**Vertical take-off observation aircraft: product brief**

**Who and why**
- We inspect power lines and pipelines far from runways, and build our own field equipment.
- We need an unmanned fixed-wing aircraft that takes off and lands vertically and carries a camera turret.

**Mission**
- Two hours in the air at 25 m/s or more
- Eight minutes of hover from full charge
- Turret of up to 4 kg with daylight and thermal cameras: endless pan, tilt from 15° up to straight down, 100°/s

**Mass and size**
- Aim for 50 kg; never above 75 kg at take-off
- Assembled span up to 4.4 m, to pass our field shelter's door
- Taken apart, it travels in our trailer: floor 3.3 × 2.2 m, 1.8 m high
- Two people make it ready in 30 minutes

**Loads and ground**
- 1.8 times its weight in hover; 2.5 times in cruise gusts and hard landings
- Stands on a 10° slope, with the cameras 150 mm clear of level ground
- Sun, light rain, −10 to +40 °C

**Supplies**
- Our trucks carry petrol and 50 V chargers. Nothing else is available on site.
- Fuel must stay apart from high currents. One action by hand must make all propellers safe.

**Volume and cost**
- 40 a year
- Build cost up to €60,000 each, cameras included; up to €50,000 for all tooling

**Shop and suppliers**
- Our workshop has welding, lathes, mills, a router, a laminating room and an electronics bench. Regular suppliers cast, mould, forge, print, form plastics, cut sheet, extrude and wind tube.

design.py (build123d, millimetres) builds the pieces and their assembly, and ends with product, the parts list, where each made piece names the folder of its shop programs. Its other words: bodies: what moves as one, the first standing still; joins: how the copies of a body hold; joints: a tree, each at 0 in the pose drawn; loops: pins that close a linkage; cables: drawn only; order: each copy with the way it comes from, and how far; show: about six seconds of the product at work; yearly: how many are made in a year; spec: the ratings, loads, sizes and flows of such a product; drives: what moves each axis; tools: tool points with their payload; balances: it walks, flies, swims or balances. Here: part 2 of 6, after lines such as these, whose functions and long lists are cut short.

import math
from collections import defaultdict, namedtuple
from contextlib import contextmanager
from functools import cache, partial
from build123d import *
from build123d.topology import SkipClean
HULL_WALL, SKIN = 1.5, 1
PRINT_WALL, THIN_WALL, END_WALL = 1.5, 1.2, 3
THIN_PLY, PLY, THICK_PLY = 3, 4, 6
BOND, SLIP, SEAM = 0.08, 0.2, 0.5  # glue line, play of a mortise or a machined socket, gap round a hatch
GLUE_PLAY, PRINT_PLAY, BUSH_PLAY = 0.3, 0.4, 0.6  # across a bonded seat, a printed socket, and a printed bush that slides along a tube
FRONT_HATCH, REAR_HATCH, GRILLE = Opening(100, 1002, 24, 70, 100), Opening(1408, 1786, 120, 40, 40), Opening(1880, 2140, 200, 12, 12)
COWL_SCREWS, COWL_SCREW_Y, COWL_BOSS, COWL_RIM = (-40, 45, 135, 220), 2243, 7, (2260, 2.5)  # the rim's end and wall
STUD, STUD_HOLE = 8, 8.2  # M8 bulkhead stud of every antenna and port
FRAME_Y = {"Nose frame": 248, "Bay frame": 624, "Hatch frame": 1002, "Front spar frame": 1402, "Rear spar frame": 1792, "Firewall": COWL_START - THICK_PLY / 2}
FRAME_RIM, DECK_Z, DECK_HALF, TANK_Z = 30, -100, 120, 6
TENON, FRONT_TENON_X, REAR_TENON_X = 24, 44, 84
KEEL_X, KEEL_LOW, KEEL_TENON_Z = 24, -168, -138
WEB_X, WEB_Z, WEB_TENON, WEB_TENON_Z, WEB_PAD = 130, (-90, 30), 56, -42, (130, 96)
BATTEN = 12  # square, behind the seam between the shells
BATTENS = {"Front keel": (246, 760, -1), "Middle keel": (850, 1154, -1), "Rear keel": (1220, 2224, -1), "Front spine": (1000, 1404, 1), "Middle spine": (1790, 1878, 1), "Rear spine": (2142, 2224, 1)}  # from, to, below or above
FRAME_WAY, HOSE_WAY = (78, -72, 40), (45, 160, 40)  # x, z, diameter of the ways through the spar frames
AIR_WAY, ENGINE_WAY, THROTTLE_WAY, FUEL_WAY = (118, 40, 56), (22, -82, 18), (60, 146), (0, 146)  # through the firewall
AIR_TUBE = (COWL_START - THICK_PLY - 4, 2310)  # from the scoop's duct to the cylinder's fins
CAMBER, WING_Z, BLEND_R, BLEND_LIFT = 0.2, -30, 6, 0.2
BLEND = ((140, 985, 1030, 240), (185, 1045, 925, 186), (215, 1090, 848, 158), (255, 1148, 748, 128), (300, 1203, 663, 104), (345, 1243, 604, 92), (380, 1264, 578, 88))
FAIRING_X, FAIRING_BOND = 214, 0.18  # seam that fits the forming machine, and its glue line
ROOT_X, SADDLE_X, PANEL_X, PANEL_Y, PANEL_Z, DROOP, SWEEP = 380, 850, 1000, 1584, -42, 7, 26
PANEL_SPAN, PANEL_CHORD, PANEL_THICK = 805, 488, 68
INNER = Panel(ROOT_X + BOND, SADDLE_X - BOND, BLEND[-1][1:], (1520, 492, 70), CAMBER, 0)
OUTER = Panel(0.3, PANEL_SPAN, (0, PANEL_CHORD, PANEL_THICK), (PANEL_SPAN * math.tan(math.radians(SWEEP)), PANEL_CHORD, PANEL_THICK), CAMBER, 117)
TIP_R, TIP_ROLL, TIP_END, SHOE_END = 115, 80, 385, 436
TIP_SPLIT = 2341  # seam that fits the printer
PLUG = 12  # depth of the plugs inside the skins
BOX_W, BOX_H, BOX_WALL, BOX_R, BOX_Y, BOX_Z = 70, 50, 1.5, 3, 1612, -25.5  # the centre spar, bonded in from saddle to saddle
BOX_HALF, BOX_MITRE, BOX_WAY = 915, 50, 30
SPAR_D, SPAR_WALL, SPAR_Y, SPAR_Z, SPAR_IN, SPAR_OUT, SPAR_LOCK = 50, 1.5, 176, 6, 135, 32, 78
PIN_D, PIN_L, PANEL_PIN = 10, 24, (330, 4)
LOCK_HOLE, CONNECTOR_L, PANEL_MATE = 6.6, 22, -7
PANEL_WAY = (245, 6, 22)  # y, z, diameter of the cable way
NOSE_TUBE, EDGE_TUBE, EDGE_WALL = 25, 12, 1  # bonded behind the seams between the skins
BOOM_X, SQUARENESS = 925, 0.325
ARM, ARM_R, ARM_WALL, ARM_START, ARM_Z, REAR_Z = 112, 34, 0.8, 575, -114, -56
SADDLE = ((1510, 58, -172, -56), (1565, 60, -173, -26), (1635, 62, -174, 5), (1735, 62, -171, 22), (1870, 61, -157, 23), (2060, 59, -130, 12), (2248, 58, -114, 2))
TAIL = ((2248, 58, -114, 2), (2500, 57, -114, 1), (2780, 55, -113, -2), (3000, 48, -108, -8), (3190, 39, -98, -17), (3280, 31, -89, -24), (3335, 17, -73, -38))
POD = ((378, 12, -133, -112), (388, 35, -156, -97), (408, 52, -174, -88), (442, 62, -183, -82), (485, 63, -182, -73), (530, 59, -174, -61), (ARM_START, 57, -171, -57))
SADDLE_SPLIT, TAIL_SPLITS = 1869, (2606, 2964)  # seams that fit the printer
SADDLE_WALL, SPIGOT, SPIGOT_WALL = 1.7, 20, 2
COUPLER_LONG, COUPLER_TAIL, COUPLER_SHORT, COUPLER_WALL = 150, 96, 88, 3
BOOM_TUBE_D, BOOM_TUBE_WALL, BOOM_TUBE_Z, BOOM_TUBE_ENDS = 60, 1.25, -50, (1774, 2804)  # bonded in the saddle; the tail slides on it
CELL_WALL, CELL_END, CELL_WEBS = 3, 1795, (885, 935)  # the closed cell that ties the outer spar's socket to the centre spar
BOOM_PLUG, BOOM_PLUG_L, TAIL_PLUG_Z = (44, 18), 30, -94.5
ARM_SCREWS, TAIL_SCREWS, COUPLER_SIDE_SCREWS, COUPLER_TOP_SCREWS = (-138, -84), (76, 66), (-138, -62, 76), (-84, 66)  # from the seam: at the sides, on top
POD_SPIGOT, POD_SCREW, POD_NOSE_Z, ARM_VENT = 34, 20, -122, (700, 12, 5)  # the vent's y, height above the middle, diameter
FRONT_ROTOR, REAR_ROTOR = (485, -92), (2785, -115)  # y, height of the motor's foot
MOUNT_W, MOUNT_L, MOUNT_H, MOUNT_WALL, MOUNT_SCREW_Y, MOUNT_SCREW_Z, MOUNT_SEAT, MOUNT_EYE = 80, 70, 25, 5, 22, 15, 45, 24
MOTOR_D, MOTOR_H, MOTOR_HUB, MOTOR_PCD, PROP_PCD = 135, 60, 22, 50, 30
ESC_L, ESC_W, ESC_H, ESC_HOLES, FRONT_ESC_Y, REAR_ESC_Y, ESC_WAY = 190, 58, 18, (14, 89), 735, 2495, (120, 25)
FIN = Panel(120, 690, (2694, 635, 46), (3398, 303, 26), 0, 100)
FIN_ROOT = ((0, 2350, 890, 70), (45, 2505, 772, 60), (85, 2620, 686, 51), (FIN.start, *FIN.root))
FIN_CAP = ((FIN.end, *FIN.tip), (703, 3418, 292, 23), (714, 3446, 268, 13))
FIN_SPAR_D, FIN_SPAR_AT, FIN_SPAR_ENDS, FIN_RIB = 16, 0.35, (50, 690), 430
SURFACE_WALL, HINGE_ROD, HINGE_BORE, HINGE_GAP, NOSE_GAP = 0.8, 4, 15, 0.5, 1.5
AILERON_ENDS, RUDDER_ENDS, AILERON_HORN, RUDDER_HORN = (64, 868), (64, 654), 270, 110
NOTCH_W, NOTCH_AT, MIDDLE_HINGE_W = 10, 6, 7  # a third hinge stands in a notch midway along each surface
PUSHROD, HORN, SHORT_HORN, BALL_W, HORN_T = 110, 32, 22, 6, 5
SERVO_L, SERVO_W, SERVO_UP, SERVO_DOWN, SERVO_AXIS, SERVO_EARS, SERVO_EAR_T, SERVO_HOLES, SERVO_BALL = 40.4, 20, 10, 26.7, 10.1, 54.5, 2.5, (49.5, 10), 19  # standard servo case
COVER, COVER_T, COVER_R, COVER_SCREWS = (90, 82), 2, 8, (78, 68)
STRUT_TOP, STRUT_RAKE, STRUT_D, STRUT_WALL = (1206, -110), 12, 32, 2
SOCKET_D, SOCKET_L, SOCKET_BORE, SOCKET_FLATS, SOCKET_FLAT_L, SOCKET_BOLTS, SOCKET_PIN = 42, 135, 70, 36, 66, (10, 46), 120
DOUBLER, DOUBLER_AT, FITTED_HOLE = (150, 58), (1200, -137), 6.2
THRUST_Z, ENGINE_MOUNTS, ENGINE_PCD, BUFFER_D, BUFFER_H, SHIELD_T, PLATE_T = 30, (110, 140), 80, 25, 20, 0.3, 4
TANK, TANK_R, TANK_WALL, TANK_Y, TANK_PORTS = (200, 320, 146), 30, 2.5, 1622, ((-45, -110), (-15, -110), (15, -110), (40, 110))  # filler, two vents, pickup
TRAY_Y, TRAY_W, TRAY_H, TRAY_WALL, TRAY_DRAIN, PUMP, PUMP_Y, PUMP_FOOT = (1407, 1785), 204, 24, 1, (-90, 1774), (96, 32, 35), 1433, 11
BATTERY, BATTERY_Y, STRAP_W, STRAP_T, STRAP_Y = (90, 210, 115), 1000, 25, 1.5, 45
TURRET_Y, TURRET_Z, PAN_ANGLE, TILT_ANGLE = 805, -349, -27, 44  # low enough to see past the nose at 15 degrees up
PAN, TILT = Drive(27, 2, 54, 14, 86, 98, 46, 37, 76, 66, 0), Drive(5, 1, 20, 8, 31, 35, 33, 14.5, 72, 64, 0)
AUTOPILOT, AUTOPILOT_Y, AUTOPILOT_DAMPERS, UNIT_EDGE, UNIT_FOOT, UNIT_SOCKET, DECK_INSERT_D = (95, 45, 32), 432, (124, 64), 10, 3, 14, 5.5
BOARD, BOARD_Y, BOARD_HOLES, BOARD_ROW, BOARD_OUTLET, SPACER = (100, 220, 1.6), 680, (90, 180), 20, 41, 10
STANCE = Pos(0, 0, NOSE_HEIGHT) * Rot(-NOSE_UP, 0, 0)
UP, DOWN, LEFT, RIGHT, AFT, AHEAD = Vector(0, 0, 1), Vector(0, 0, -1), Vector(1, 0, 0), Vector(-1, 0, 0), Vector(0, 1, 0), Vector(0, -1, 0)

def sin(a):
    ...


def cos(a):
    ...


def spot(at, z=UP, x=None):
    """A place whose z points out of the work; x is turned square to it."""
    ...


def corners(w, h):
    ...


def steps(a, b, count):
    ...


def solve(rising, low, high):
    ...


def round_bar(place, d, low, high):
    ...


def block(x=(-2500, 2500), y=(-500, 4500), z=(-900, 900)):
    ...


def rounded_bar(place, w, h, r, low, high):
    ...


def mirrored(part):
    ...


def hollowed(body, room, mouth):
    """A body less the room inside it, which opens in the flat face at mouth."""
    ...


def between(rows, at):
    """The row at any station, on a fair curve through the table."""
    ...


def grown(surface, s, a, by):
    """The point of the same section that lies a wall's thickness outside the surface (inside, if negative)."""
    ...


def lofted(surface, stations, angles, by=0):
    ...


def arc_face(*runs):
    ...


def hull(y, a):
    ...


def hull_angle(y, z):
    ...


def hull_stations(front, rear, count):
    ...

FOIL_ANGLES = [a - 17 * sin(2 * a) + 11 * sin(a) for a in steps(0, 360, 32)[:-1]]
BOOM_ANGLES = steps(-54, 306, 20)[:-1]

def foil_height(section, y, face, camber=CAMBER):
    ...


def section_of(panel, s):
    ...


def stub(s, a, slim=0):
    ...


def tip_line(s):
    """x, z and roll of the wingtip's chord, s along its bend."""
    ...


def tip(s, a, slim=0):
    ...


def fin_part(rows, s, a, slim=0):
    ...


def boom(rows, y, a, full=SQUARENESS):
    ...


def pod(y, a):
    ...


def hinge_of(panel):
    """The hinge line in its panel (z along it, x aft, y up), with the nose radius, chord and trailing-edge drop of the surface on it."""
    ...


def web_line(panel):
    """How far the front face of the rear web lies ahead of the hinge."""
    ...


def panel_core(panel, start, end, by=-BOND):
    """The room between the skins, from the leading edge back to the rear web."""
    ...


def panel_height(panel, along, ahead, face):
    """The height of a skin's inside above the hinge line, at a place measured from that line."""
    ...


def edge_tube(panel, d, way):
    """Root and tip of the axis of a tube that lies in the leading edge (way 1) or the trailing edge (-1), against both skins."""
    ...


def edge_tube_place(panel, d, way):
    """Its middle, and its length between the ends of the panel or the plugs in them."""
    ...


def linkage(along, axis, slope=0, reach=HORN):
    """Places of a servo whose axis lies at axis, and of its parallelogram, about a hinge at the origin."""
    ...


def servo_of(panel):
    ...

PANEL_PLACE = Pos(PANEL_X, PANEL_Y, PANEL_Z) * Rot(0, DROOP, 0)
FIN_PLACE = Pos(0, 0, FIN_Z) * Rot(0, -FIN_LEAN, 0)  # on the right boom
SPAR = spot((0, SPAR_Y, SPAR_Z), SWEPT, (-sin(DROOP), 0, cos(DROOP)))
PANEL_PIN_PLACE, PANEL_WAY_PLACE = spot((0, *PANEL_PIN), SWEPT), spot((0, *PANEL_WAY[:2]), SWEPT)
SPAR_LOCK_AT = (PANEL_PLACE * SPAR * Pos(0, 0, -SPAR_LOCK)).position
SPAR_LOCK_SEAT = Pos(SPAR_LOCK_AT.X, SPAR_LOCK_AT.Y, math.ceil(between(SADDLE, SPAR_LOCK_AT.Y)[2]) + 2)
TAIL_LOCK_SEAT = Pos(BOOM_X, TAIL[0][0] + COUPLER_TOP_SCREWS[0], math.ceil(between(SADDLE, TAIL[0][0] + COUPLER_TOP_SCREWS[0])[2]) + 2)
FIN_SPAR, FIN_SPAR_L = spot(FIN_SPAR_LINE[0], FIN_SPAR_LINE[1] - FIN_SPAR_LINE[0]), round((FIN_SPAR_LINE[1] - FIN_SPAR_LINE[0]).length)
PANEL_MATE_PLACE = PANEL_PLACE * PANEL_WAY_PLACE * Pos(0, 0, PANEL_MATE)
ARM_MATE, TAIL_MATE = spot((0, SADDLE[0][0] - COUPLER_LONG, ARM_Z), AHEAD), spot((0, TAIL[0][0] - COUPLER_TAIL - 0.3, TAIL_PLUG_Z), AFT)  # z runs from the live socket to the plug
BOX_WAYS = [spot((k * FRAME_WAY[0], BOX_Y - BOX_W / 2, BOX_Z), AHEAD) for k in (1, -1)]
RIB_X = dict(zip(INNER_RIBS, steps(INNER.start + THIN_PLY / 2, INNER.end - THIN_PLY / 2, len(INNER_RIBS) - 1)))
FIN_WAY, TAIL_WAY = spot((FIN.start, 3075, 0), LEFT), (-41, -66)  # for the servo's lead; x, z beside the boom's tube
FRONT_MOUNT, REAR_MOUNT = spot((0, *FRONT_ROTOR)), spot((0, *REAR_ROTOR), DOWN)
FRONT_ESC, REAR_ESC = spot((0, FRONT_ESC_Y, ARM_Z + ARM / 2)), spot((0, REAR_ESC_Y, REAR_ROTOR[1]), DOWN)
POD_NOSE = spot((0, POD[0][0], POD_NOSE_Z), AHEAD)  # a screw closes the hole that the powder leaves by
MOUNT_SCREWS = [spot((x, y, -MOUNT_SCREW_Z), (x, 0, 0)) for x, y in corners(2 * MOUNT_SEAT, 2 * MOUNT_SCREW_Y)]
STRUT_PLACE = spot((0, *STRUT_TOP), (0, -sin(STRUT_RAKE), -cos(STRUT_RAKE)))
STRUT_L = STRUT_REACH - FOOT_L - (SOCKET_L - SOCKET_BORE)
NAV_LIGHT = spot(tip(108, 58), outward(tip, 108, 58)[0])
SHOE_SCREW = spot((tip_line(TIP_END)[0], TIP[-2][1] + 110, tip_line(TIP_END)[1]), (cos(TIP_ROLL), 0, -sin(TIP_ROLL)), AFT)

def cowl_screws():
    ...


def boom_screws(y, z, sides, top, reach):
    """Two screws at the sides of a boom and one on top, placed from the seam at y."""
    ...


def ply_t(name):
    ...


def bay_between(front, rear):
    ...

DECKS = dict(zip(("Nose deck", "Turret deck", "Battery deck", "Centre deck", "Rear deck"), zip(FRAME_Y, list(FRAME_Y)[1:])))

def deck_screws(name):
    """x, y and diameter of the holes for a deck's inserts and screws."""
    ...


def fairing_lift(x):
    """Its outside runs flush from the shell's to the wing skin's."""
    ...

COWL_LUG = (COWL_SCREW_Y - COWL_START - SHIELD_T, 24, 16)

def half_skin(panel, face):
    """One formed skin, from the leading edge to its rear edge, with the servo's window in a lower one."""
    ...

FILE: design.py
@cache
def make_outer_top_skin_left():
    return half_skin(OUTER, 1)


def make_outer_top_skin_right():
    return mirrored(make_outer_top_skin_left())


@cache
def make_outer_bottom_skin_left():
    return half_skin(OUTER, -1)


def make_outer_bottom_skin_right():
    return mirrored(make_outer_bottom_skin_left())


def wing_plug(closed, open_end):
    """A cup that fits inside the outer skins and carries the spar"""
    way = math.copysign(1, open_end - closed)
    with BuildPart() as hollow:
        add(panel_core(OUTER, *sorted((closed + 2 * way, open_end + way)), -2.2))
        add(round_bar(SPAR, SPAR_D + 6, -50, 1000), mode=Mode.SUBTRACT)
        if way > 0:
            add(round_bar(PANEL_PIN_PLACE, PIN_D + 8, -50, 50), mode=Mode.SUBTRACT)
    return panel_core(OUTER, *sorted((closed, open_end))).cut(hollow.part)


@cache
def make_panel_rib_left():
    with BuildPart() as rib:
        add(wing_plug(OUTER.start, OUTER.start + PLUG))
        add([round_bar(at, d, -50, 50) for at, d in ((SPAR, SPAR_D + GLUE_PLAY), (PANEL_PIN_PLACE, PIN_D + GLUE_PLAY), (PANEL_WAY_PLACE, PANEL_WAY[2]))], mode=Mode.SUBTRACT)
    return rib.part


def make_panel_rib_right():
    return mirrored(make_panel_rib_left())


SHOE_SCREWS, SHOE_SEAT = (-22, 22), 5
TIP_DOWELS = [spot((tip_line(s)[0], TIP_SPLIT, tip_line(s)[1]), AFT) for s in (30, 210)]
SPAR_L = round(SPAR_IN + PANEL_SPAN / cos(SWEEP) + SPAR_OUT)


@cache
def wingtip():
    spar, way = PANEL_PLACE * SPAR, PANEL_PLACE * PANEL_WAY_PLACE
    root = PANEL_PLACE * spot((PANEL_SPAN, PANEL_WAY[0] + OUTER.tip[0], PANEL_WAY[1]), LEFT)
    dowel_holes = [round_bar(at, 6 + GLUE_PLAY, -10.5, 10.5) for at in TIP_DOWELS]
    lamp_seat = round_bar(NAV_LIGHT, 28 + PRINT_PLAY, -4, 8), round_bar(NAV_LIGHT, STUD, -10, -3)
    pilots = [round_bar(SHOE_SCREW * Pos(x, 0), 3.2, -15, 1) for x in SHOE_SCREWS]
    with BuildPart() as room:
        add(lofted(partial(tip, slim=0.5), steps(2, TIP_END - 16, 12), FOIL_ANGLES))
        add([block(y=(TIP_SPLIT - 2, TIP_SPLIT + 2)), *(round_bar(at, 12, -12, 12) for at in TIP_DOWELS)], mode=Mode.SUBTRACT)
        add([round_bar(spar, SPAR_D + 5, 800, SPAR_L - SPAR_IN + END_WALL), round_bar(NAV_LIGHT, 34, -8, 6)], mode=Mode.SUBTRACT)
        add(PANEL_PLACE * spot((SPAR * Pos(0, 0, SPAR_L - SPAR_IN)).position) * block((-8, -8 + END_WALL), (-60, 100), (-70, 60)), mode=Mode.SUBTRACT)  # ties the spar's end to both walls
        add([round_bar(root, 10, 0, 6), round_bar(spot((tip_line(120)[0], TIP_SPLIT, tip_line(120)[1]), AFT), 22, -4, 4)])
    with BuildPart() as whole:
        add(hollowed(lofted(tip, steps(0, TIP_END, 12), FOIL_ANGLES, SKIN), room.part, root.position))
        add(PANEL_PLACE * wing_plug(PANEL_SPAN + 1, PANEL_SPAN - PLUG))
        add([round_bar(spar, SPAR_D + GLUE_PLAY, 800, SPAR_L - SPAR_IN + 1), round_bar(way, PANEL_WAY[2], 880, 925), *dowel_holes, *lamp_seat, *pilots], mode=Mode.SUBTRACT)
    return whole.part


@cache
def make_tip_front_left():
    return cut_between(wingtip(), 0, TIP_SPLIT)


def make_tip_front_right():
    return mirrored(make_tip_front_left())


@cache
def make_tip_rear_left():
    return cut_between(wingtip(), TIP_SPLIT, 3000)


def make_tip_rear_right():
    return mirrored(make_tip_rear_left())


@cache
def make_shoe_left():
    with BuildPart() as shoe:
        add(lofted(tip, steps(TIP_END, SHOE_END, 3), FOIL_ANGLES, SKIN))
        add(STANCE.inverse() * block(z=(-100, 0)), mode=Mode.SUBTRACT)
        for x in SHOE_SCREWS:
            add([round_bar(SHOE_SCREW * Pos(x, 0), 4.5, -1, SHOE_SEAT + 1), round_bar(SHOE_SCREW * Pos(x, 0), 8.6, SHOE_SEAT, 60)], mode=Mode.SUBTRACT)
    return shoe.part


def make_shoe_right():
    return mirrored(make_shoe_left())


# ======================================================================== booms
COUPLER, COUPLER_R = ARM - 2 * ARM_WALL - 2 * SLIP, ARM_R - ARM_WALL
BOOM_SEAT = ARM / 2 + 1
SCREW_SLEEVE = (6.6, 8, BOOM_SEAT - COUPLER / 2)  # takes the screw's preload past the nylon


def along_boom(y, z, x=0):
    return spot((x, y, z), AFT)


def coupler_bore(place, low, high, play=SLIP):
    return rounded_bar(place, COUPLER + 2 * play, COUPLER + 2 * play, COUPLER_R + play, low, high)


def box_bar(grow=0, past=0):
    """The outside of the centre spar, grown all round; its ends are mitred to lie within the saddles' noses."""
    with BuildPart() as bar:
        with BuildSketch(Plane.YZ):
            with Locations((BOX_Y, BOX_Z)):
                RectangleRounded(BOX_W + 2 * grow, BOX_H + 2 * grow, BOX_R + grow)
        extrude(amount=PANEL_X, both=True)
        for k in (1, -1):
            split(bisect_by=Plane((k * (BOX_HALF + past), BOX_Y, 0), z_dir=(k * cos(BOX_MITRE), -sin(BOX_MITRE), 0)), keep=Keep.BOTTOM)
    return bar.part


def boom_tube(d, low, high, x=0):
    return round_bar(along_boom(0, BOOM_TUBE_Z, x), d, low, high)


def plug_bar(mate, grow, low, high):
    return rounded_bar(mate, BOOM_PLUG[0] + 2 * grow, BOOM_PLUG[1] + 2 * grow, 6 + grow, low, high)


def spigot(rows, y, wall, x=0):
    """Where a boom is cut, the part ahead keeps a bulkhead and this lap inside the skin of the part behind."""
    inside = lambda by: lofted(partial(boom, rows), steps(y - 1, y + SPIGOT, 2), BOOM_ANGLES, -wall - GLUE_PLAY / 2 - by)
    return Pos(x, 0, 0) * inside(0).cut(inside(SPIGOT_WALL))


def cut_between(whole, front, rear, lap=None):
    with BuildPart() as piece, SkipClean():
        add(whole, clean=False)
        add([block(y=(-1000, front)), block(y=(rear, 5000))], mode=Mode.SUBTRACT)
        if lap:
            add(lap)
    return piece.part


def seated_holes(places):
    """Holes for the sleeves of M6 screws, each with a flat seat for the head."""
    return [round_bar(at, d, low, high) for at in places for d, low, high in ((SCREW_SLEEVE[1] + GLUE_PLAY, -6, 1), (11.6, 0, 8))]


MOUNT_SLEEVE = (5.3, 8, MOUNT_SEAT - MOUNT_W / 2)  # the screws clamp it on the channel, and leave the nylon unloaded


def motor_bay(mount):
    """What a motor mount needs in a boom: the ribs round it, which its legs stand on, and its pocket and screw holes"""
    ribs = [mount * block((-80, 80), (y - 7, y + 7), (-MOUNT_H - 4, 40)) for y in (-MOUNT_SCREW_Y, MOUNT_SCREW_Y)]
    holes = [round_bar(mount * at, d, low, high) for at in MOUNT_SCREWS for d, low, high in ((MOUNT_SLEEVE[1] + GLUE_PLAY, -6, 1), (10.4, 0, 30))]
    pocket = [mount * block((-half, half), (-MOUNT_L / 2 - SEAM, MOUNT_L / 2 + SEAM), (-depth, 1)) for half, depth in ((MOUNT_W / 2 + SLIP, MOUNT_H), (MOUNT_W / 2 - MOUNT_WALL - 3, MOUNT_H + 5))]
    return ribs, [*pocket, *holes]


def saddle_cell():
    """Sleeve, floor, top and webs of the closed cell that takes the outer spar's moment into the centre spar"""
    back, low, high, end = BOX_Y + BOX_W / 2 + 1, BOX_Z - BOX_H / 2 - 1, BOX_Z + BOX_H / 2 + 1, BOX_HALF + BOX_W / 2 * sin(BOX_MITRE) / cos(BOX_MITRE)
    mouth = (PANEL_PLACE * SPAR).position
    corner, span = Vector(end - 4, back, 0), Vector(mouth.X - end + 4, mouth.Y - SPAR_D / 2 - back, 0)
    with BuildPart() as cell:
        add(box_bar(CELL_WALL))
        add([block((SADDLE_X - 5, PANEL_X + 5), (back, CELL_END), z) for z in ((low - CELL_WALL, low), (high, high + CELL_WALL))])
        add([block((x - CELL_WALL / 2, x + CELL_WALL / 2), (back, BOOM_TUBE_ENDS[0] - 1), (low - 1, 60)) for x in CELL_WEBS])
        add(spot(corner, UP, span) * block((0, span.length + 10), (-CELL_WALL / 2, CELL_WALL / 2), (low - 1, 60)))
        add(block((SADDLE_X - 5, PANEL_X + 5), (BOOM_TUBE_ENDS[0] - CELL_WALL, BOOM_TUBE_ENDS[0]), (BOOM_TUBE_Z - BOOM_TUBE_D / 2 - 10, 60)))
        add([round_bar(PANEL_PLACE * SPAR, SPAR_D + 2 * CELL_WALL, -SPAR_IN - END_WALL, 20), round_bar(SPAR_LOCK_SEAT, 15, -84, 5)])
        add([round_bar(Pos(x, y, 0), 8, low - 6, high + CELL_WALL + 1) for x, y in ((868, 1664), (868, 1750), (908, 1664), (904, 1756), (950, 1686))], mode=Mode.SUBTRACT)  # for the powder
    return cell.part


@cache
def saddle():
    """The boom's middle with the wing's stub through it, and the seats of both spars, the boom's tube and both couplers."""
    body, centre = partial(boom, SADDLE), Pos(BOOM_X, 0, 0)
    front, rear, mate = SADDLE[0][0], SADDLE[-1][0], centre * TAIL_MATE
    spar, panel_pin = PANEL_PLACE * SPAR, PANEL_PLACE * PANEL_PIN_PLACE
    screws = [centre * at for at in boom_screws(rear, REAR_Z, COUPLER_SIDE_SCREWS[1], None, BOOM_SEAT)]
    mouth, wall = along_boom(rear, REAR_Z, BOOM_X), rear - COUPLER_TAIL - SEAM
    with BuildPart() as room:
        add(centre * lofted(body, steps(front + END_WALL, wall - END_WALL, 12), BOOM_ANGLES, -SADDLE_WALL))
        add(lofted(partial(stub, slim=0.6), steps(SADDLE_X + END_WALL, PANEL_X - END_WALL, 2), FOIL_ANGLES))
        add([block(y=(front, front + COUPLER_SHORT), z=(-300, ARM_Z + ARM / 2 + 1)), block(y=(SADDLE_SPLIT - END_WALL, SADDLE_SPLIT)), saddle_cell()], mode=Mode.SUBTRACT)
        add([boom_tube(BOOM_TUBE_D + 4, *ends, BOOM_X) for ends in ((BOOM_TUBE_ENDS[0] - 1, SADDLE_SPLIT - 1), (wall - 24, wall))], mode=Mode.SUBTRACT)
        add([plug_bar(mate, 2, -14, 0), round_bar(panel_pin, PIN_D + 8, -18, 10), round_bar(PANEL_MATE_PLACE, PANEL_WAY[2] + 5, -12, 16)], mode=Mode.SUBTRACT)
        add([round_bar(mouth, 40, -COUPLER_TAIL - 30, 0), rounded_bar(along_boom(SADDLE_SPLIT, -118, BOOM_X), 76, 46, 20, -END_WALL - 1, 1)])
    with BuildPart() as whole:
        add(hollowed((centre * lofted(body, steps(front, rear, 14), BOOM_ANGLES)).fuse(lofted(stub, steps(SADDLE_X, PANEL_X, 2), FOIL_ANGLES, SKIN)), room.part, mouth.position))
        add([round_bar(at, 42, -4, 0) for at in (SPAR_LOCK_SEAT, TAIL_LOCK_SEAT)])
        add(coupler_bore(along_boom(front, ARM_Z, BOOM_X), -1, COUPLER_SHORT + 1, GLUE_PLAY / 2), mode=Mode.SUBTRACT)
        add(coupler_bore(mouth, wall - rear, 1), mode=Mode.SUBTRACT)
        add([box_bar(GLUE_PLAY / 2, 1), round_bar(spar, SPAR_D + PRINT_PLAY, -SPAR_IN - SEAM, 20)], mode=Mode.SUBTRACT)
        add([boom_tube(BOOM_TUBE_D + GLUE_PLAY, BOOM_TUBE_ENDS[0], rear, BOOM_X), plug_bar(mate, GLUE_PLAY / 2, -15, 1)], mode=Mode.SUBTRACT)
        add([round_bar(panel_pin, PIN_D + PRINT_PLAY, -19, 10), round_bar(PANEL_MATE_PLACE, PANEL_WAY[2], -CONNECTOR_L - 1, 18)], mode=Mode.SUBTRACT)
        add([round_bar(SPAR_LOCK_SEAT, 7, -8, 1), round_bar(TAIL_LOCK_SEAT, 6.6, -20, 1)], mode=Mode.SUBTRACT)
        add([round_bar(SPAR_LOCK_SEAT, LOCK_HOLE, -85, -7), *seated_holes(screws)], mode=Mode.SUBTRACT)
    return whole.part


@cache
def make_saddle_front_left():
    return cut_between(saddle(), 1400, SADDLE_SPLIT, spigot(SADDLE, SADDLE_SPLIT, SADDLE_WALL, BOOM_X))


def make_saddle_front_right():
    return mirrored(make_saddle_front_left())


@cache
def make_saddle_rear_left():
    return cut_between(saddle(), SADDLE_SPLIT, 2400)


def make_saddle_rear_right():
    return mirrored(make_saddle_rear_left())


def coupler_inserts(tail_):
    """Behind the seam, the arm's coupler is bonded and needs none."""
    sides, tops = (COUPLER_SIDE_SCREWS[1:], COUPLER_TOP_SCREWS) if tail_ else (ARM_SCREWS[:1], ARM_SCREWS[1:])
    return [*(at for y in sides for at in boom_screws(0, 0, y, None, COUPLER / 2)), *(Pos(0, y, COUPLER / 2) for y in tops)]


def coupler(tail_, mate, walls):
    """A sleeve about the seam, whose front wall holds a connector."""
    front, way = walls[0][0], 1 if tail_ else -1
    with BuildPart() as sleeve:
        add(coupler_bore(along_boom(0, 0), front, COUPLER_SHORT, 0))
        chamfer(sleeve.faces().filter_by(Axis.Y).edges(), 0.5)
        for y, wall in ((front + 2, walls[0][1]), *walls[1:]):
            with BuildSketch(Plane(along_boom(y, 0))):
                RectangleRounded(COUPLER - 2 * wall, COUPLER - 2 * wall, COUPLER_R - wall)
        loft(ruled=True, mode=Mode.SUBTRACT)
        add([*(round_bar(at, 15, -9, -0.8) for at in coupler_inserts(tail_)), plug_bar(mate, 2, *sorted((way, 14 * way)))])
        with Locations(*coupler_inserts(tail_)):
            Hole(3.5, 10)
        add(plug_bar(mate, GLUE_PLAY / 2, -15, 15), mode=Mode.SUBTRACT)
        add([round_bar(along_boom(front, BOOM_TUBE_Z - REAR_Z), BOOM_TUBE_D + 2, -1, 3)] if tail_ else [rounded_bar(mate * Pos(0, k * 32), 60, 26, 12, -3, 1) for k in (1, -1)], mode=Mode.SUBTRACT)
    return sleeve.part


def make_arm_coupler():
    return coupler(False, Pos(0, -SADDLE[0][0], -ARM_Z) * ARM_MATE, ((-COUPLER_LONG, PRINT_WALL), (-30, COUPLER_WALL), (15, COUPLER_WALL), (COUPLER_SHORT, THIN_WALL)))


def make_tail_coupler():
    return coupler(True, Pos(0, -TAIL[0][0], -REAR_Z) * TAIL_MATE, ((-COUPLER_TAIL, PRINT_WALL), (COUPLER_SHORT, PRINT_WALL)))


def make_arm_bulkhead():  # bonded in the arm, ahead of the coupler
    with BuildPart() as bulkhead:
        add(coupler_bore(Pos(), 0.5, 12, SLIP - BOND))
        add(coupler_bore(Pos(), 2, 13, -1), mode=Mode.SUBTRACT)
        add(plug_bar(Pos(), 2, 1, 14))
        add([plug_bar(Pos(), GLUE_PLAY / 2, 0, 15), *(rounded_bar(Pos(0, k * 32), 60, 26, 12, 0, 3) for k in (1, -1))], mode=Mode.SUBTRACT)
    return bulkhead.part


def arm_holes():
    """Place and diameter of each hole in a front arm."""
    screws = [*boom_screws(SADDLE[0][0], ARM_Z, *ARM_SCREWS, ARM / 2), *boom_screws(ARM_START, ARM_Z, POD_SCREW, None, ARM / 2)]
    return [*((at, 6.6) for at in screws), *((FRONT_ESC * Pos(x, y), 5) for x, y in corners(*(2 * v for v in ESC_HOLES))), (FRONT_ESC * Pos(0, ESC_WAY[0]), ESC_WAY[1]),
            *((at, ARM_VENT[2]) for at in boom_screws(ARM_VENT[0], ARM_Z + ARM_VENT[1], 0, None, ARM / 2))]


def make_front_arm():
    with BuildPart() as arm:
        with BuildSketch(Plane(along_boom(ARM_START, ARM_Z))):
            RectangleRounded(ARM, ARM, ARM_R)
            RectangleRounded(ARM - 2 * ARM_WALL, ARM - 2 * ARM_WALL, ARM_R - ARM_WALL, mode=Mode.SUBTRACT)
        extrude(amount=SADDLE[0][0] - ARM_START)
        add([round_bar(at, d, -4, 1) for at, d in arm_holes()], mode=Mode.SUBTRACT)
    return arm.part


def make_pod():
    front, spigot = POD[0][0], along_boom(ARM_START, ARM_Z)
    stations = [front - 1 + s * s for s in steps(1, math.sqrt(ARM_START - front + 1), 12)]
    ribs, pocket = motor_bay(FRONT_MOUNT)
    inserts = boom_screws(ARM_START, ARM_Z, POD_SCREW, None, COUPLER / 2)
    step = lambda wall: [round_bar(FRONT_MOUNT, MOTOR_D + 6 + 2 * wall, -SEAM - wall, 60), FRONT_MOUNT * block((-90, 90), (-130, 20), (-SEAM - wall, 60)), FRONT_MOUNT * block((-15 - wall, 15 + wall), (0, 82 + wall), (-SEAM - wall, 60))]
    with BuildPart() as room:
        add(lofted(pod, [*stations[3:-1], ARM_START - END_WALL], BOOM_ANGLES, -PRINT_WALL))
        add([*step(2), *ribs, round_bar(POD_NOSE, 11, -11, 1)], mode=Mode.SUBTRACT)
    with BuildPart() as nose:
        add(lofted(pod, stations, BOOM_ANGLES))
        add(room.part, mode=Mode.SUBTRACT)
        add(coupler_bore(spigot, -1, POD_SPIGOT, 0))
        add(coupler_bore(spigot, -END_WALL - 1, POD_SPIGOT + 1, -2.5), mode=Mode.SUBTRACT)
        add([round_bar(at, 15, -9, -1) for at in inserts])
        add([round_bar(at, 7, -10, 1) for at in inserts], mode=Mode.SUBTRACT)
        add([*step(0), *pocket, round_bar(POD_NOSE, 5, -12, 1)], mode=Mode.SUBTRACT)
    return nose.part


def fin_plug(closed, open_end, windows):
    """A rib that fits inside the fin's skins"""
    front, chord, thick = section_of(FIN, max(closed, open_end))
    with BuildPart() as plug:
        add(panel_core(FIN, *sorted((closed, open_end))))
        with BuildSketch(Plane.YZ.offset(open_end)):
            for first, last, share in windows:
                with Locations((front + chord * (first + last) / 2, 0)):
                    SlotOverall(chord * (last - first), thick * share)
        extrude(amount=(closed - open_end) * 1.1 if closed > FIN.start else (closed - open_end) * 0.8, mode=Mode.SUBTRACT)
    return plug.part


@cache
def tail():
    """The right rear boom with the root of its fin."""
    body, root = partial(boom, TAIL), partial(fin_part, FIN_ROOT)
    front, rear = TAIL[0][0], TAIL[-1][0]
    ribs, pocket = motor_bay(REAR_MOUNT)
    esc_screws = [REAR_ESC * Pos(x, y) for x, y in corners(*(2 * v for v in ESC_HOLES))]
    spar = FIN_PLACE * FIN_SPAR
    mouth = along_boom(front, REAR_Z)
    with BuildPart() as room, SkipClean():
        add(lofted(body, steps(front + COUPLER_SHORT + END_WALL + 1, rear - END_WALL, 14), BOOM_ANGLES, -PRINT_WALL))
        add(FIN_PLACE * lofted(partial(root, slim=0.6), steps(1, FIN.start - 2, 3), FOIL_ANGLES))
        add([block(y=(y - 2, y)) for y in (*TAIL_SPLITS, REAR_ROTOR[0] + 1)], mode=Mode.SUBTRACT)
        add([boom_tube(BOOM_TUBE_D + 5, y - 10, y + 10) for y in (front + COUPLER_SHORT + 11, REAR_ROTOR[0])], mode=Mode.SUBTRACT)
        add([*ribs, round_bar(spar, FIN_SPAR_D + 6, -END_WALL, 130), *(round_bar(at, 10, -12, 5) for at in esc_screws)], mode=Mode.SUBTRACT)
        add([round_bar(mouth, 40, 0, COUPLER_SHORT + 30), round_bar(along_boom(REAR_ROTOR[0], TAIL_WAY[1], TAIL_WAY[0]), 10, -3, 3), *(rounded_bar(along_boom(y, REAR_Z), 80, 80, 28, -3, 1) for y in TAIL_SPLITS)])
    with BuildPart() as outside:
        add(lofted(body, steps(front, rear, 15), BOOM_ANGLES))
        add(FIN_PLACE * lofted(root, steps(0, FIN.start, 3), FOIL_ANGLES, SKIN))
        add([round_bar(REAR_MOUNT, 102, -22, -SEAM), rounded_bar(REAR_ESC, 46, ESC_L + 4, 6, -7, 0)])
    with BuildPart() as whole, SkipClean():
        add(hollowed(outside.part, room.part, mouth.position), clean=False)
        add(FIN_PLACE * fin_plug(FIN.start - 1, FIN.start + PLUG, ((0.07, 0.27, 0.6), (0.5, 0.72, 0.4))))
        add([coupler_bore(mouth, -1, COUPLER_SHORT + 1), *pocket], mode=Mode.SUBTRACT)
        add([boom_tube(BOOM_TUBE_D + BUSH_PLAY, front, BOOM_TUBE_ENDS[1] + 1), rounded_bar(along_boom(front + COUPLER_SHORT, -94), 40, 18, 8, 0, 6)], mode=Mode.SUBTRACT)
        add([*seated_holes(boom_screws(front, REAR_Z, *TAIL_SCREWS, BOOM_SEAT)), round_bar(spar, FIN_SPAR_D + GLUE_PLAY, -SEAM, 150), round_bar(FIN_PLACE * FIN_WAY, 12, -6, PLUG + 1)], mode=Mode.SUBTRACT)
        add([round_bar(REAR_ESC * Pos(0, ESC_WAY[0]), ESC_WAY[1], -9, 2), *(round_bar(at, 2.7, -11, 1) for at in esc_screws)], mode=Mode.SUBTRACT)
    return whole.part


@cache
def make_tail_front_right():
    return cut_between(tail(), 2200, TAIL_SPLITS[0], spigot(TAIL, TAIL_SPLITS[0], PRINT_WALL))


def make_tail_front_left():
    return mirrored(make_tail_front_right())


@cache
def make_tail_middle_right():
    return cut_between(tail(), *TAIL_SPLITS, spigot(TAIL, TAIL_SPLITS[1], PRINT_WALL))


def make_tail_middle_left():
    return mirrored(make_tail_middle_right())


@cache
def make_tail_rear_right():
    return cut_between(tail(), TAIL_SPLITS[1], 3500)


def make_tail_rear_left():
    return mirrored(make_tail_rear_right())


# ======================================================================== fins
@cache
def make_fin_outer_skin_right():
    return half_skin(FIN, 1)


def make_fin_outer_skin_left():
    return mirrored(make_fin_outer_skin_right())


@cache
def make_fin_inner_skin_right():
    return half_skin(FIN, -1)


def make_fin_inner_skin_left():
    return mirrored(make_fin_inner_skin_right())


def make_fin_rib():
    with BuildPart() as rib:
        add(fin_plug(FIN_RIB - PLY / 2, FIN_RIB + PLY / 2, ((0.1, 0.26, 0.5), (0.44, 0.66, 0.45))))
        nose = edge_tube_place(FIN, EDGE_TUBE, 1)[0]
        add([round_bar(FIN_SPAR, FIN_SPAR_D + GLUE_PLAY, 0, FIN_SPAR_L), round_bar(nose, EDGE_TUBE + GLUE_PLAY, -200, 200), nose * block((-4, 30), (-30, 30), (-200, 200))], mode=Mode.SUBTRACT)
    return rib.part


def make_fin_cap():
    with BuildPart() as cap:
        add(lofted(partial(fin_part, FIN_CAP), [row[0] for row in FIN_CAP], FOIL_ANGLES, SKIN))
        add(fin_plug(FIN.end + 0.5, FIN.end - PLUG, ((0.06, 0.26, 0.55), (0.43, 0.6, 0.55))))
        add(lofted(partial(fin_part, FIN_CAP, slim=1), steps(FIN.end + 1.5, FIN_CAP[-1][0] - 3, 2), FOIL_ANGLES), mode=Mode.SUBTRACT)
        add(round_bar(FIN_SPAR, FIN_SPAR_D + GLUE_PLAY, 0, FIN_SPAR_L + SEAM), mode=Mode.SUBTRACT)
    return cap.part


# ======================================================================== control surfaces, their hinges and servo bays
def flanks(panel):
    """Where each flat flank leaves the round nose and where it ends, the upper one first."""
    hinge, lines = hinge_of(panel), []
    for face in (1, -1):
        end = (hinge.chord, face * SKIN - hinge.drop)
        a = math.degrees(math.atan2(end[1], end[0]) + face * math.acos(hinge.r / math.hypot(*end)))
        lines.append(((hinge.r * cos(a), hinge.r * sin(a)), end))
    return lines


def surface_outline(panel):
    (top, top_end), (low, low_end) = flanks(panel)
    return arc_face([top, (-hinge_of(panel).r, 0), low], [low_end], [top_end])


def surface_section(panel):
    """Hollow, with a web through the hinge rod's bore and one behind it."""
    hinge = hinge_of(panel)
    with BuildSketch() as cells:
        add(surface_outline(panel))
        offset(amount=-SURFACE_WALL, kind=Kind.INTERSECTION)
        Circle(HINGE_ROD / 2 + SURFACE_WALL + 0.2, mode=Mode.SUBTRACT)
        with Locations((0, 0), (0.4 * hinge.chord, 0)):
            Rectangle(SURFACE_WALL, 3 * hinge.r, mode=Mode.SUBTRACT)
        with Locations((0.97 * hinge.chord, 0)):
            Rectangle(50, 50, align=(Align.MIN, Align.CENTER), mode=Mode.SUBTRACT)
    with BuildSketch() as section:
        add(surface_outline(panel))
        add(cells.sketch, mode=Mode.SUBTRACT)
        Circle((HINGE_ROD + SLIP) / 2, mode=Mode.SUBTRACT)
    return section.face()

def surface_ends(panel):
    return AILERON_ENDS if panel is OUTER else RUDDER_ENDS


def surface_length(panel):
    first, last = surface_ends(panel)
    return last - first


def flank_slope(panel):
    """The surface lies on its lower flank while the notch is cut."""
    start, end = flanks(panel)[1]
    return math.degrees(math.atan2(end[1] - start[1], end[0] - start[0]))


def control_surface(panel):
    with BuildPart() as surface:
        extrude(surface_section(panel), amount=surface_length(panel) / 2, both=True)
        with BuildSketch(Plane.XZ.rotated((0, 0, flank_slope(panel)))):
            SlotCenterPoint((-30, 0), (NOTCH_AT, 0), NOTCH_W)
        extrude(amount=30, both=True, mode=Mode.SUBTRACT)
    return surface.part


def middle_hinge(panel):
    r, eye = hinge_of(panel).r, HINGE_ROD + 0.5
    with BuildPart() as bracket:
        with BuildSketch():
            Polygon((0, -eye), (0, eye), (BOND - r - NOSE_GAP, 0.75 * r), (BOND - r - NOSE_GAP, -0.75 * r), align=None)
            Circle(eye)
            Circle((HINGE_ROD + PRINT_PLAY) / 2, mode=Mode.SUBTRACT)
        extrude(amount=MIDDLE_HINGE_W / 2, both=True)
    return bracket.part


def make_aileron_hinge():
    return middle_hinge(OUTER)


def make_rudder_hinge():
    return middle_hinge(FIN)


def make_aileron():
    return control_surface(OUTER)


def make_ruddervator():
    return control_surface(FIN)


@cache
def hinge_block(panel, end):
    """The fixed bit of trailing edge beside a surface, with the bore for the hinge rod; end is 0 at the root, 1 at the tip."""
    hinge, way = hinge_of(panel), 2 * end - 1
    face = hinge.place * Pos(0, 0, surface_ends(panel)[end] + way * HINGE_GAP)
    with BuildPart() as piece:
        with BuildSketch(Plane(face)):
            add(surface_outline(panel))
            Rectangle(hinge.r + NOSE_GAP - BOND, 1.6 * hinge.r, align=(Align.MAX, Align.CENTER))
        extrude(amount=way * 110)
        with BuildSketch(Plane(face).offset(way * PRINT_WALL)):
            add(surface_outline(panel))
            offset(amount=-PRINT_WALL, kind=Kind.INTERSECTION)
            with Locations((5, 0)):
                Rectangle(60, 60, align=(Align.MAX, Align.CENTER), mode=Mode.SUBTRACT)
        extrude(amount=way * 110, mode=Mode.SUBTRACT)
        add(block(x=(panel.start + BOND, panel.end - BOND)), mode=Mode.INTERSECT)
        add(round_bar(face, HINGE_ROD + PRINT_PLAY, -HINGE_BORE, HINGE_BORE), mode=Mode.SUBTRACT)
    return piece.part


def make_aileron_root_block_left():
    return hinge_block(OUTER, 0)


def make_aileron_root_block_right():
    return mirrored(hinge_block(OUTER, 0))


def make_aileron_tip_block_left():
    return hinge_block(OUTER, 1)


def make_aileron_tip_block_right():
    return mirrored(hinge_block(OUTER, 1))


def make_rudder_root_block():
    return hinge_block(FIN, 0)


def make_rudder_tip_block():
    return hinge_block(FIN, 1)


def horn(panel):
    """Bonded on the lower flank; its eye takes the insert for the pushrod's ball."""
    start, end = (Vector(*p) for p in flanks(panel)[1])
    aft, eye = (end - start).normalized(), servo_of(panel).horn
    foot = spot(start + aft * 22, (aft.Y, -aft.X, 0), aft)
    with BuildPart() as lever:
        with BuildSketch() as side:
            with Locations(eye):
                Circle(4.5)
            with Locations(*(start + aft * k + Vector(aft.Y, -aft.X) * 1.5 for k in (6, 34))):
                Circle(1)
            make_hull(side.edges())
            with Locations(eye):
                Circle(2, mode=Mode.SUBTRACT)
        extrude(amount=HORN_T / 2, both=True)
        add(rounded_bar(foot, 38, 20, 4, BOND, 1.8))
    return lever.part


def make_aileron_horn():
    return horn(OUTER)


def make_rudder_horn():
    return horn(FIN)


@cache
def servo_frame(panel):
    bay = hinge_of(panel).place * servo_of(panel).bay
    with BuildPart() as frame:
        add(rounded_bar(bay, COVER[0] + 18, COVER[1] + 18, COVER_R + 9, -COVER_T - 5, 3))
        add(panel_core(panel, panel.start, panel.end), mode=Mode.INTERSECT)
        add([rounded_bar(bay, COVER[0] + 2 * SEAM, COVER[1] + 2 * SEAM, COVER_R + SEAM, -COVER_T, 5), rounded_bar(bay, COVER[0] - 22, COVER[1] - 18, 5, -12, 5)], mode=Mode.SUBTRACT)
        add([round_bar(bay * Pos(x, y), 2.2, -12, 0) for x, y in corners(*COVER_SCREWS)], mode=Mode.SUBTRACT)
    return frame.part


def make_wing_servo_frame_left():
    return servo_frame(OUTER)


def make_wing_servo_frame_right():
    return mirrored(servo_frame(OUTER))


def make_fin_servo_frame_right():
    return servo_frame(FIN)


def make_fin_servo_frame_left():
    return mirrored(servo_frame(FIN))


def servo_ears():
    return [(SERVO_AXIS - SERVO_L / 2 + x, y) for x, y in corners(*SERVO_HOLES)]


def servo_lugs(servo, hole=2.2):
    """Two posts under a servo's ears, and their pilot holes."""
    middle = SERVO_AXIS - SERVO_L / 2
    posts = [servo * block(sorted((middle + k * (SERVO_L / 2 + 0.4), middle + k * 29)), (-SERVO_W / 2 - 1, SERVO_W / 2 - 1), (-10, 0)) for k in (-1, 1)]
    return posts, [round_bar(servo * Pos(x, y), hole, -11, 1) for x, y in servo_ears()]


@cache
def make_servo_cover():
    level = linkage(0, (-PUSHROD, 0))
    posts, pilots = servo_lugs(level.bay.inverse() * level.servo)
    with BuildPart() as cover:
        with BuildSketch():
            RectangleRounded(*COVER, COVER_R)
            with Locations(*corners(*COVER_SCREWS)):
                Circle(1.6, mode=Mode.SUBTRACT)
            with Locations((SERVO_L / 2 - SERVO_AXIS, SERVO_BALL - BALL_W / 2 - 1.5)):
                SlotOverall(36, 6, mode=Mode.SUBTRACT)
        extrude(amount=-COVER_T)
        add(posts)
        add(pilots, mode=Mode.SUBTRACT)
    return cover.part


def make_servo_cover_mirrored():
    return mirrored(make_servo_cover())


# ======================================================================== plywood frames, decks, webs and ribs
def sheet(sketch, thickness):
    """Flat pieces lie on both sides of their middle plane, so that either hand can use them."""
    with BuildPart() as piece:
        extrude(sketch.sketch, amount=thickness / 2, both=True)
    return piece.part


def holes(d, spots):
    with BuildSketch() as circles:
        with Locations(*spots):
            Circle(d / 2)
    return circles.sketch


def slots(w, h, spots, r=0):
    with BuildSketch() as boxes:
        with Locations(*spots):
            RectangleRounded(w, h, r) if r else Rectangle(w, h)
    return boxes.sketch


def pair(x, y):
    return [(-x, y), (x, y)]


def hull_section(name, by, count):
    """The hull's inside at the narrower face of a frame."""
    faces = [FRAME_Y[name] + k * ply_t(name) / 2 for k in (-1, 1)]
    side = [min((grown(hull, y, a, -HULL_WALL - by) for y in faces), key=lambda p: math.hypot(p.X, p.Z)) for a in steps(-90, 90, 2 * count)]
    side = [(0, side[0].Z), *((p.X, p.Z) for p in side[1:-1]), (0, side[-1].Z)]
    return arc_face(side, [(-x, z) for x, z in side[::-1]])


def lug_screws():
    back, _, depth = COWL_LUG
    return [at * Pos(0, 0, -COWL_BOSS) * spot((-back - SHIELD_T - THICK_PLY, y, -depth / 2), RIGHT) for at in cowl_screws() for y in (-7, 7)]


def engine_holes(air_play):
    return [holes(6.6, [(x, THRUST_Z + z) for x, z in corners(*ENGINE_MOUNTS)]), holes(ENGINE_WAY[2], [*pair(*ENGINE_WAY[:2]), THROTTLE_WAY]), holes(STUD_HOLE, [FUEL_WAY]),
            holes(AIR_WAY[2] + air_play, pair(*AIR_WAY[:2])), holes(4.4, [(at.position.X, at.position.Z) for at in lug_screws()])]


def seam_height(y, face):
    """The shells' inside at the edges of a batten, less a glue line."""
    inside = lambda a: grown(hull, y, face * a, -HULL_WALL - BOND)
    return inside(solve(lambda a: BATTEN / 2 - inside(a).X, 80, 90)).Z


def batten(name):
    """It backs the seam between the shells, and runs through notches in the frames."""
    front, rear, face = BATTENS[name]
    edge = [(y, seam_height(y, face)) for y in hull_stations(front, rear, 2 * math.ceil((rear - front) / 130))]
    with BuildSketch() as strip:
        add(arc_face(edge, [(y, z - face * BATTEN) for y, z in edge[::-1]]))
    return sheet(strip, BATTEN)


def make_front_keel():
    return batten("Front keel")


def make_middle_keel():
    return batten("Middle keel")


def make_rear_keel():
    return batten("Rear keel")


def make_front_spine():
    return batten("Front spine")


def make_middle_spine():
    return batten("Middle spine")


def make_rear_spine():
    return batten("Rear spine")


def batten_notches(name):
    faces = [FRAME_Y[name] + k * ply_t(name) / 2 for k in (-1, 1)]
    return [slots(BATTEN + SLIP, 40, [(0, face * (min(face * seam_height(y, face) for y in faces) - BATTEN - BOND + 20))]) for front, rear, face in BATTENS.values() if front < FRAME_Y[name] < rear]


def frame(name):
    """The front spar frame has no window: it keeps the tank's bay from the batteries and switchgear."""
    mortises = [at for deck in DECKS.values() if name in deck for at in pair(FRONT_TENON_X if name == deck[0] else REAR_TENON_X, DECK_Z - PLY / 2)]
    with BuildSketch() as window:
        add(hull_section(name, FRAME_RIM, 4))
        with Locations((0, TANK_Z + 10 if "spar" in name else DECK_Z if name == "Hatch frame" else DECK_Z + 10)):  # the batteries lie across the hatch frame
            Rectangle(600, 600, align=(Align.CENTER, Align.MIN), mode=Mode.INTERSECT)
    with BuildSketch() as outline_:
        add(hull_section(name, BOND, 14))
        add([slots(TENON + SLIP, PLY + SLIP, mortises), *batten_notches(name)], mode=Mode.SUBTRACT)
        add(engine_holes(GLUE_PLAY) if name == "Firewall" else holes(HOSE_WAY[2], pair(*HOSE_WAY[:2])) if name == "Front spar frame" else window.sketch, mode=Mode.SUBTRACT)
        if name in DECKS["Nose deck"]:
            add(slots(600, 600, [(0, FRONT_HATCH.low + 298)]), mode=Mode.SUBTRACT)
        if name in DECKS["Battery deck"]:
            add(slots(THICK_PLY + SLIP, TENON + SLIP, pair(KEEL_X, KEEL_TENON_Z)), mode=Mode.SUBTRACT)
        if name in DECKS["Centre deck"]:
            add([slots(THICK_PLY + SLIP, WEB_TENON + SLIP, pair(WEB_X, WEB_TENON_Z)), holes(FRAME_WAY[2], pair(*FRAME_WAY[:2]))], mode=Mode.SUBTRACT)
            add(slots(TENON + SLIP, PLY + SLIP, pair(FRONT_TENON_X if name == DECKS["Centre deck"][0] else REAR_TENON_X, TANK_Z - PLY / 2)), mode=Mode.SUBTRACT)
        if name in ("Bay frame", "Hatch frame", "Rear spar frame"):
            add(slots(60, 30, pair(72, KEEL_TENON_Z + 4), 14), mode=Mode.SUBTRACT)
        if name == "Rear spar frame":
            add(slots(84, 66, [(0, -52)], 15), mode=Mode.SUBTRACT)
    return sheet(outline_, ply_t(name))


def make_nose_frame():
    return frame("Nose frame")


def make_bay_frame():
    return frame("Bay frame")


def make_hatch_frame():
    return frame("Hatch frame")


def make_front_spar_frame():
    return frame("Front spar frame")


def make_rear_spar_frame():
    return frame("Rear spar frame")


def make_firewall():
    return frame("Firewall")


def deck_outline(frames, half):
    front, rear = bay_between(*frames)
    ahead, behind = (min(half, round(hull(y, hull_angle(y, DECK_Z - PLY)).X) - 10) for y in (front, rear))
    with BuildSketch() as board:
        Polygon((-ahead, front), (ahead, front), (behind, rear), (-behind, rear), align=None)
        add([slots(TENON, ply_t(name), pair(x, FRAME_Y[name])) for name, x in zip(frames, (FRONT_TENON_X, REAR_TENON_X))])
    return board.sketch


def strap_slots(half, y):
    return slots(STRAP_T + 2.5, STRAP_W + 2, [(x, y + v) for x, v in corners(2 * half + STRAP_T, 2 * STRAP_Y)])


def deck(name, *windows):
    with BuildSketch() as board:
        add(deck_outline(DECKS[name], DECK_HALF))
        add([*windows, *(holes(d, [(x, y)]) for x, y, d in deck_screws(name))], mode=Mode.SUBTRACT)
    return sheet(board, PLY)


def make_nose_deck():
    return deck("Nose deck", slots(84, 100, [(0, 320)], 15), slots(96, 84, [(0, AUTOPILOT_Y)], 15), slots(30, 90, pair(52, 548), 12), slots(34, 70, [(0, 570)], 12))


def make_turret_deck():
    return deck("Turret deck", holes(PAN.flange + 4, [(0, TURRET_Y)]), slots(84, 66, pair(52, BOARD_Y), 15), slots(54, 84, pair(42, 935), 15), strap_slots(BATTERY[0] + 1, BATTERY_Y))


def make_battery_deck():
    return deck("Battery deck", strap_slots(BATTERY[0] + 1, BATTERY_Y), slots(40, 84, pair(56, 1066), 15))


def make_centre_deck():
    return deck("Centre deck", slots(92, 160, [(x, y) for y in (1505, 1695) for x in (-58, 58)], 20))


def make_rear_deck():
    return deck("Rear deck", slots(84, 74, [(x, y) for y in (1845, 2160) for x in (-52, 52)], 15), slots(60, 130, [(0, 1965)], 15), slots(36, 190, pair(80, 2002), 15))


def make_tank_deck():
    with BuildSketch() as board:
        add(deck_outline(DECKS["Centre deck"], WEB_X - THICK_PLY / 2))
        add([strap_slots(TRAY_W / 2, TANK_Y), slots(150, 92, [(0, y) for y in (1476, 1596, 1716)], 20), holes(12, [TRAY_DRAIN])], mode=Mode.SUBTRACT)
    return sheet(board, PLY)


def web_outline(frames, low, high, tenon_z, tenon=TENON):
    front, rear = bay_between(*frames)
    with BuildSketch() as board:
        add(slots(rear - front, high - low, [((front + rear) / 2, (low + high) / 2)]))
        add(slots(PLY, tenon, [(FRAME_Y[name], tenon_z) for name in frames]))
    return board.sketch


def box_hole(y=BOX_Y, z=BOX_Z):
    return slots(BOX_W + GLUE_PLAY, BOX_H + GLUE_PLAY, [(y, z)], BOX_R + GLUE_PLAY / 2)


def make_spar_web():
    with BuildSketch() as web:
        add(web_outline(DECKS["Centre deck"], *WEB_Z, WEB_TENON_Z, WEB_TENON))
        add([box_hole(), holes(64, [(y, sum(WEB_Z) / 2) for y in (1478, 1732)])], mode=Mode.SUBTRACT)
    return sheet(web, THICK_PLY)


def make_web_pad():
    """Doubles a web where the centre spar takes the booms' twist into it."""
    return plate(*WEB_PAD, 20, THICK_PLY, box_hole(0, 0))


KEEL_BOLTS = [tuple((STRUT_PLACE * Pos(0, 0, s)).position)[1:] for s in SOCKET_BOLTS]


def make_keel_web():
    with BuildSketch() as web:
        add(web_outline(DECKS["Battery deck"], KEEL_LOW, DECK_Z - PLY, KEEL_TENON_Z))
        add([holes(6.6, KEEL_BOLTS), holes(28, [(y, KEEL_TENON_Z) for y in (1045, 1095, 1305, 1355)])], mode=Mode.SUBTRACT)
        add(slots(STRAP_W + 2, 2 * STRAP_T + 2, [(BATTERY_Y + y, DECK_Z - PLY) for y in (-STRAP_Y, STRAP_Y)]), mode=Mode.SUBTRACT)
    return sheet(web, THICK_PLY)


def rib_outline(height, front, rear):
    """height(u, face) is where a skin's inside lies; the rib keeps a glue line from it."""
    run = [front + (rear - front) * t * t for t in steps(0, 1, 18)]
    return arc_face([(u, height(u, 1) - BOND) for u in run], [(u, height(u, -1) + BOND) for u in run[::-1]])


def wing_rib(sections, front, rear, thickness):
    """A rib square to the centre spar, within the sections at both its faces."""
    height = lambda y, face: face * min(face * foil_height(section, y, face) for section in sections)
    with BuildSketch() as rib:
        add(rib_outline(height, front, rear))
        add(box_hole(z=BOX_Z - WING_Z), mode=Mode.SUBTRACT)
        for ends in ((front + 22, BOX_Y - BOX_W / 2 - 18), (BOX_Y + BOX_W / 2 + 18, rear - 50)):
            edges = steps(*ends, max(math.ceil((ends[1] - ends[0]) / 110), 1))
            for run_ in (steps(a + 5, b - 5, 2) for a, b in zip(edges, edges[1:]) if b - a > 30):
                add(arc_face([(y, height(y, 1) - 9) for y in run_], [(y, height(y, -1) + 9) for y in run_[::-1]]), mode=Mode.SUBTRACT)
    return sheet(rib, thickness)


def inner_rib(name):
    """It stands between the nose tube and the trailing one."""
    def beside(d, way):
        root, end = edge_tube(INNER, d, way)
        lean = (end - root) / (end - root).X
        return root.Y + lean.Y * (RIB_X[name] - root.X) + way * (abs(lean.Y) * THIN_PLY / 2 + d / 2 * lean.length + SEAM)
    return wing_rib([section_of(INNER, RIB_X[name] + way * THIN_PLY / 2) for way in (-1, 1)], beside(NOSE_TUBE, 1), beside(EDGE_TUBE, -1), THIN_PLY)


def make_blend_rib():
    sections = [between(BLEND, x) for x in (ROOT_X - THIN_PLY, ROOT_X)]
    return wing_rib(sections, sections[1][0] + 4, sum(sections[1][:2]) - 14, THIN_PLY)


def make_fairing_rib():
    """A ring behind the seam between shell and fairing, with a bridge for the centre spar."""
    sections = [between(BLEND, FAIRING_X + k * PLY / 2) for k in (-1, 1)]
    height = lambda y, face, rim=0: face * (min(face * foil_height(section, y, face) for section in sections) + fairing_lift(FAIRING_X) - (FAIRING_BOND if face < 0 else 0) - rim)
    front, rear = sections[1][0] + 4, sum(sections[1][:2]) - 14
    with BuildSketch() as rib:
        add(rib_outline(height, front, rear))
        for ends in ((front + 40, 1340), (1356, BOX_Y - BOX_W / 2 - 14), (BOX_Y + BOX_W / 2 + 14, rear - 110)):
            run_ = steps(*ends, 2)
            add(arc_face([(y, height(y, 1, 16)) for y in run_], [(y, height(y, -1, 16)) for y in run_[::-1]]), mode=Mode.SUBTRACT)
        add(box_hole(z=BOX_Z - WING_Z), mode=Mode.SUBTRACT)
    return sheet(rib, PLY)


def make_root_rib():
    return inner_rib("Root rib")


def make_second_rib():
    return inner_rib("Second rib")


def make_middle_rib():
    return inner_rib("Middle rib")


def make_fourth_rib():
    return inner_rib("Fourth rib")


def make_boom_rib():
    return inner_rib("Boom rib")


def make_outer_rib():
    """Square to the spar, drawn about the hinge line."""
    in_rib = lambda place: tuple((hinge_of(OUTER).place.inverse() * place).position)[:2]
    nose = in_rib(edge_tube_place(OUTER, NOSE_TUBE, 1)[0])
    with BuildSketch() as rib:
        add(rib_outline(lambda u, face: panel_height(OUTER, 0, -u, face), nose[0] + 4, -web_line(OUTER)))
        add([holes(NOSE_TUBE + GLUE_PLAY, [nose]), holes(SPAR_D + GLUE_PLAY, [in_rib(SPAR)]), slots(84, 26, [Vector(in_rib(PANEL_WAY_PLACE)) + (24, -1)], 12), slots(78, 34, [(-250, 2)], 16)], mode=Mode.SUBTRACT)
    return sheet(rib, THIN_PLY)


def rear_web(panel):
    """Closes the skins ahead of the hinge, and carries the hinge blocks."""
    hinge, back = hinge_of(panel), web_line(panel) - PLY
    run = steps(1 - back * sin(hinge.sweep) / cos(hinge.sweep), (panel.end - panel.start - web_line(panel) * sin(hinge.sweep)) / cos(hinge.sweep) - 1, 1 if panel is OUTER else 4)
    with BuildSketch() as web:
        Polygon(*((s, panel_height(panel, s, back, -1) + BOND) for s in run), *((s, panel_height(panel, s, back, 1) - BOND) for s in run[::-1]), align=None)
    return sheet(web, PLY)


def make_wing_web():
    return rear_web(OUTER)


def make_fin_web():
    return rear_web(FIN)


# ======================================================================== tubes
def tube(d, wall, low, high, cross=()):
    """cross: place, diameter and number of walls of each cross hole."""
    with BuildPart() as piece:
        with BuildSketch(Plane.XY.offset(low)):
            Circle(d / 2)
            Circle(d / 2 - wall, mode=Mode.SUBTRACT)
        extrude(amount=high - low)
        for at, hole, walls in cross:
            add(round_bar(at, hole, -d * (walls - 1), d), mode=Mode.SUBTRACT)
    return piece.part


def edge_stock(panel, d, way):
    length = edge_tube_place(panel, d, way)[1]
    return d, EDGE_WALL, -length / 2, length / 2, []


EDGE_TUBES = {"Inner nose tube": (INNER, NOSE_TUBE, 1), "Trailing tube": (INNER, EDGE_TUBE, -1), "Outer nose tube": (OUTER, NOSE_TUBE, 1), "Fin nose tube": (FIN, EDGE_TUBE, 1)}
TUBES = {**{name: edge_stock(*row) for name, row in EDGE_TUBES.items()}, "Air tube": (AIR_WAY[2], 1, *AIR_TUBE, []),
         "Strut": (STRUT_D, STRUT_WALL, 0, STRUT_L, [(spot((0, 0, SOCKET_PIN - SOCKET_L + SOCKET_BORE), LEFT), 5.2, 2)])}
CARBON_TUBES = {"Outer spar": (SPAR_D, SPAR_WALL, -SPAR_IN, SPAR_L - SPAR_IN, [((PANEL_PLACE * SPAR).inverse() * Pos(SPAR_LOCK_AT), LOCK_HOLE, 2)]),
                "Boom tube": (BOOM_TUBE_D, BOOM_TUBE_WALL, *BOOM_TUBE_ENDS, []), "Fin spar": (FIN_SPAR_D, 1, 0, FIN_SPAR_L, [])}  # bought cut to length, the spar with its cross hole


def make_centre_spar():
    with BuildPart() as spar:
        add(box_bar())
        add([box_bar(-BOX_WALL, 1), *(round_bar(at, BOX_WAY, -BOX_WALL - 1, 1) for at in BOX_WAYS)], mode=Mode.SUBTRACT)
    return spar.part


def make_inner_nose_tube():
    return tube(*TUBES["Inner nose tube"])


def make_trailing_tube():
    return tube(*TUBES["Trailing tube"])


def make_outer_nose_tube():
    return tube(*TUBES["Outer nose tube"])


def make_fin_nose_tube():
    return tube(*TUBES["Fin nose tube"])


def make_air_tube():
    return tube(*TUBES["Air tube"])


def make_strut():
    return tube(*TUBES["Strut"])


# ======================================================================== machined pieces and plates
SOCKET_ID, SOCKET_CORE = STRUT_D + SLIP, 24
SOCKET_HOLES = [*((s, FITTED_HOLE) for s in SOCKET_BOLTS), (SOCKET_PIN, 5.2)]
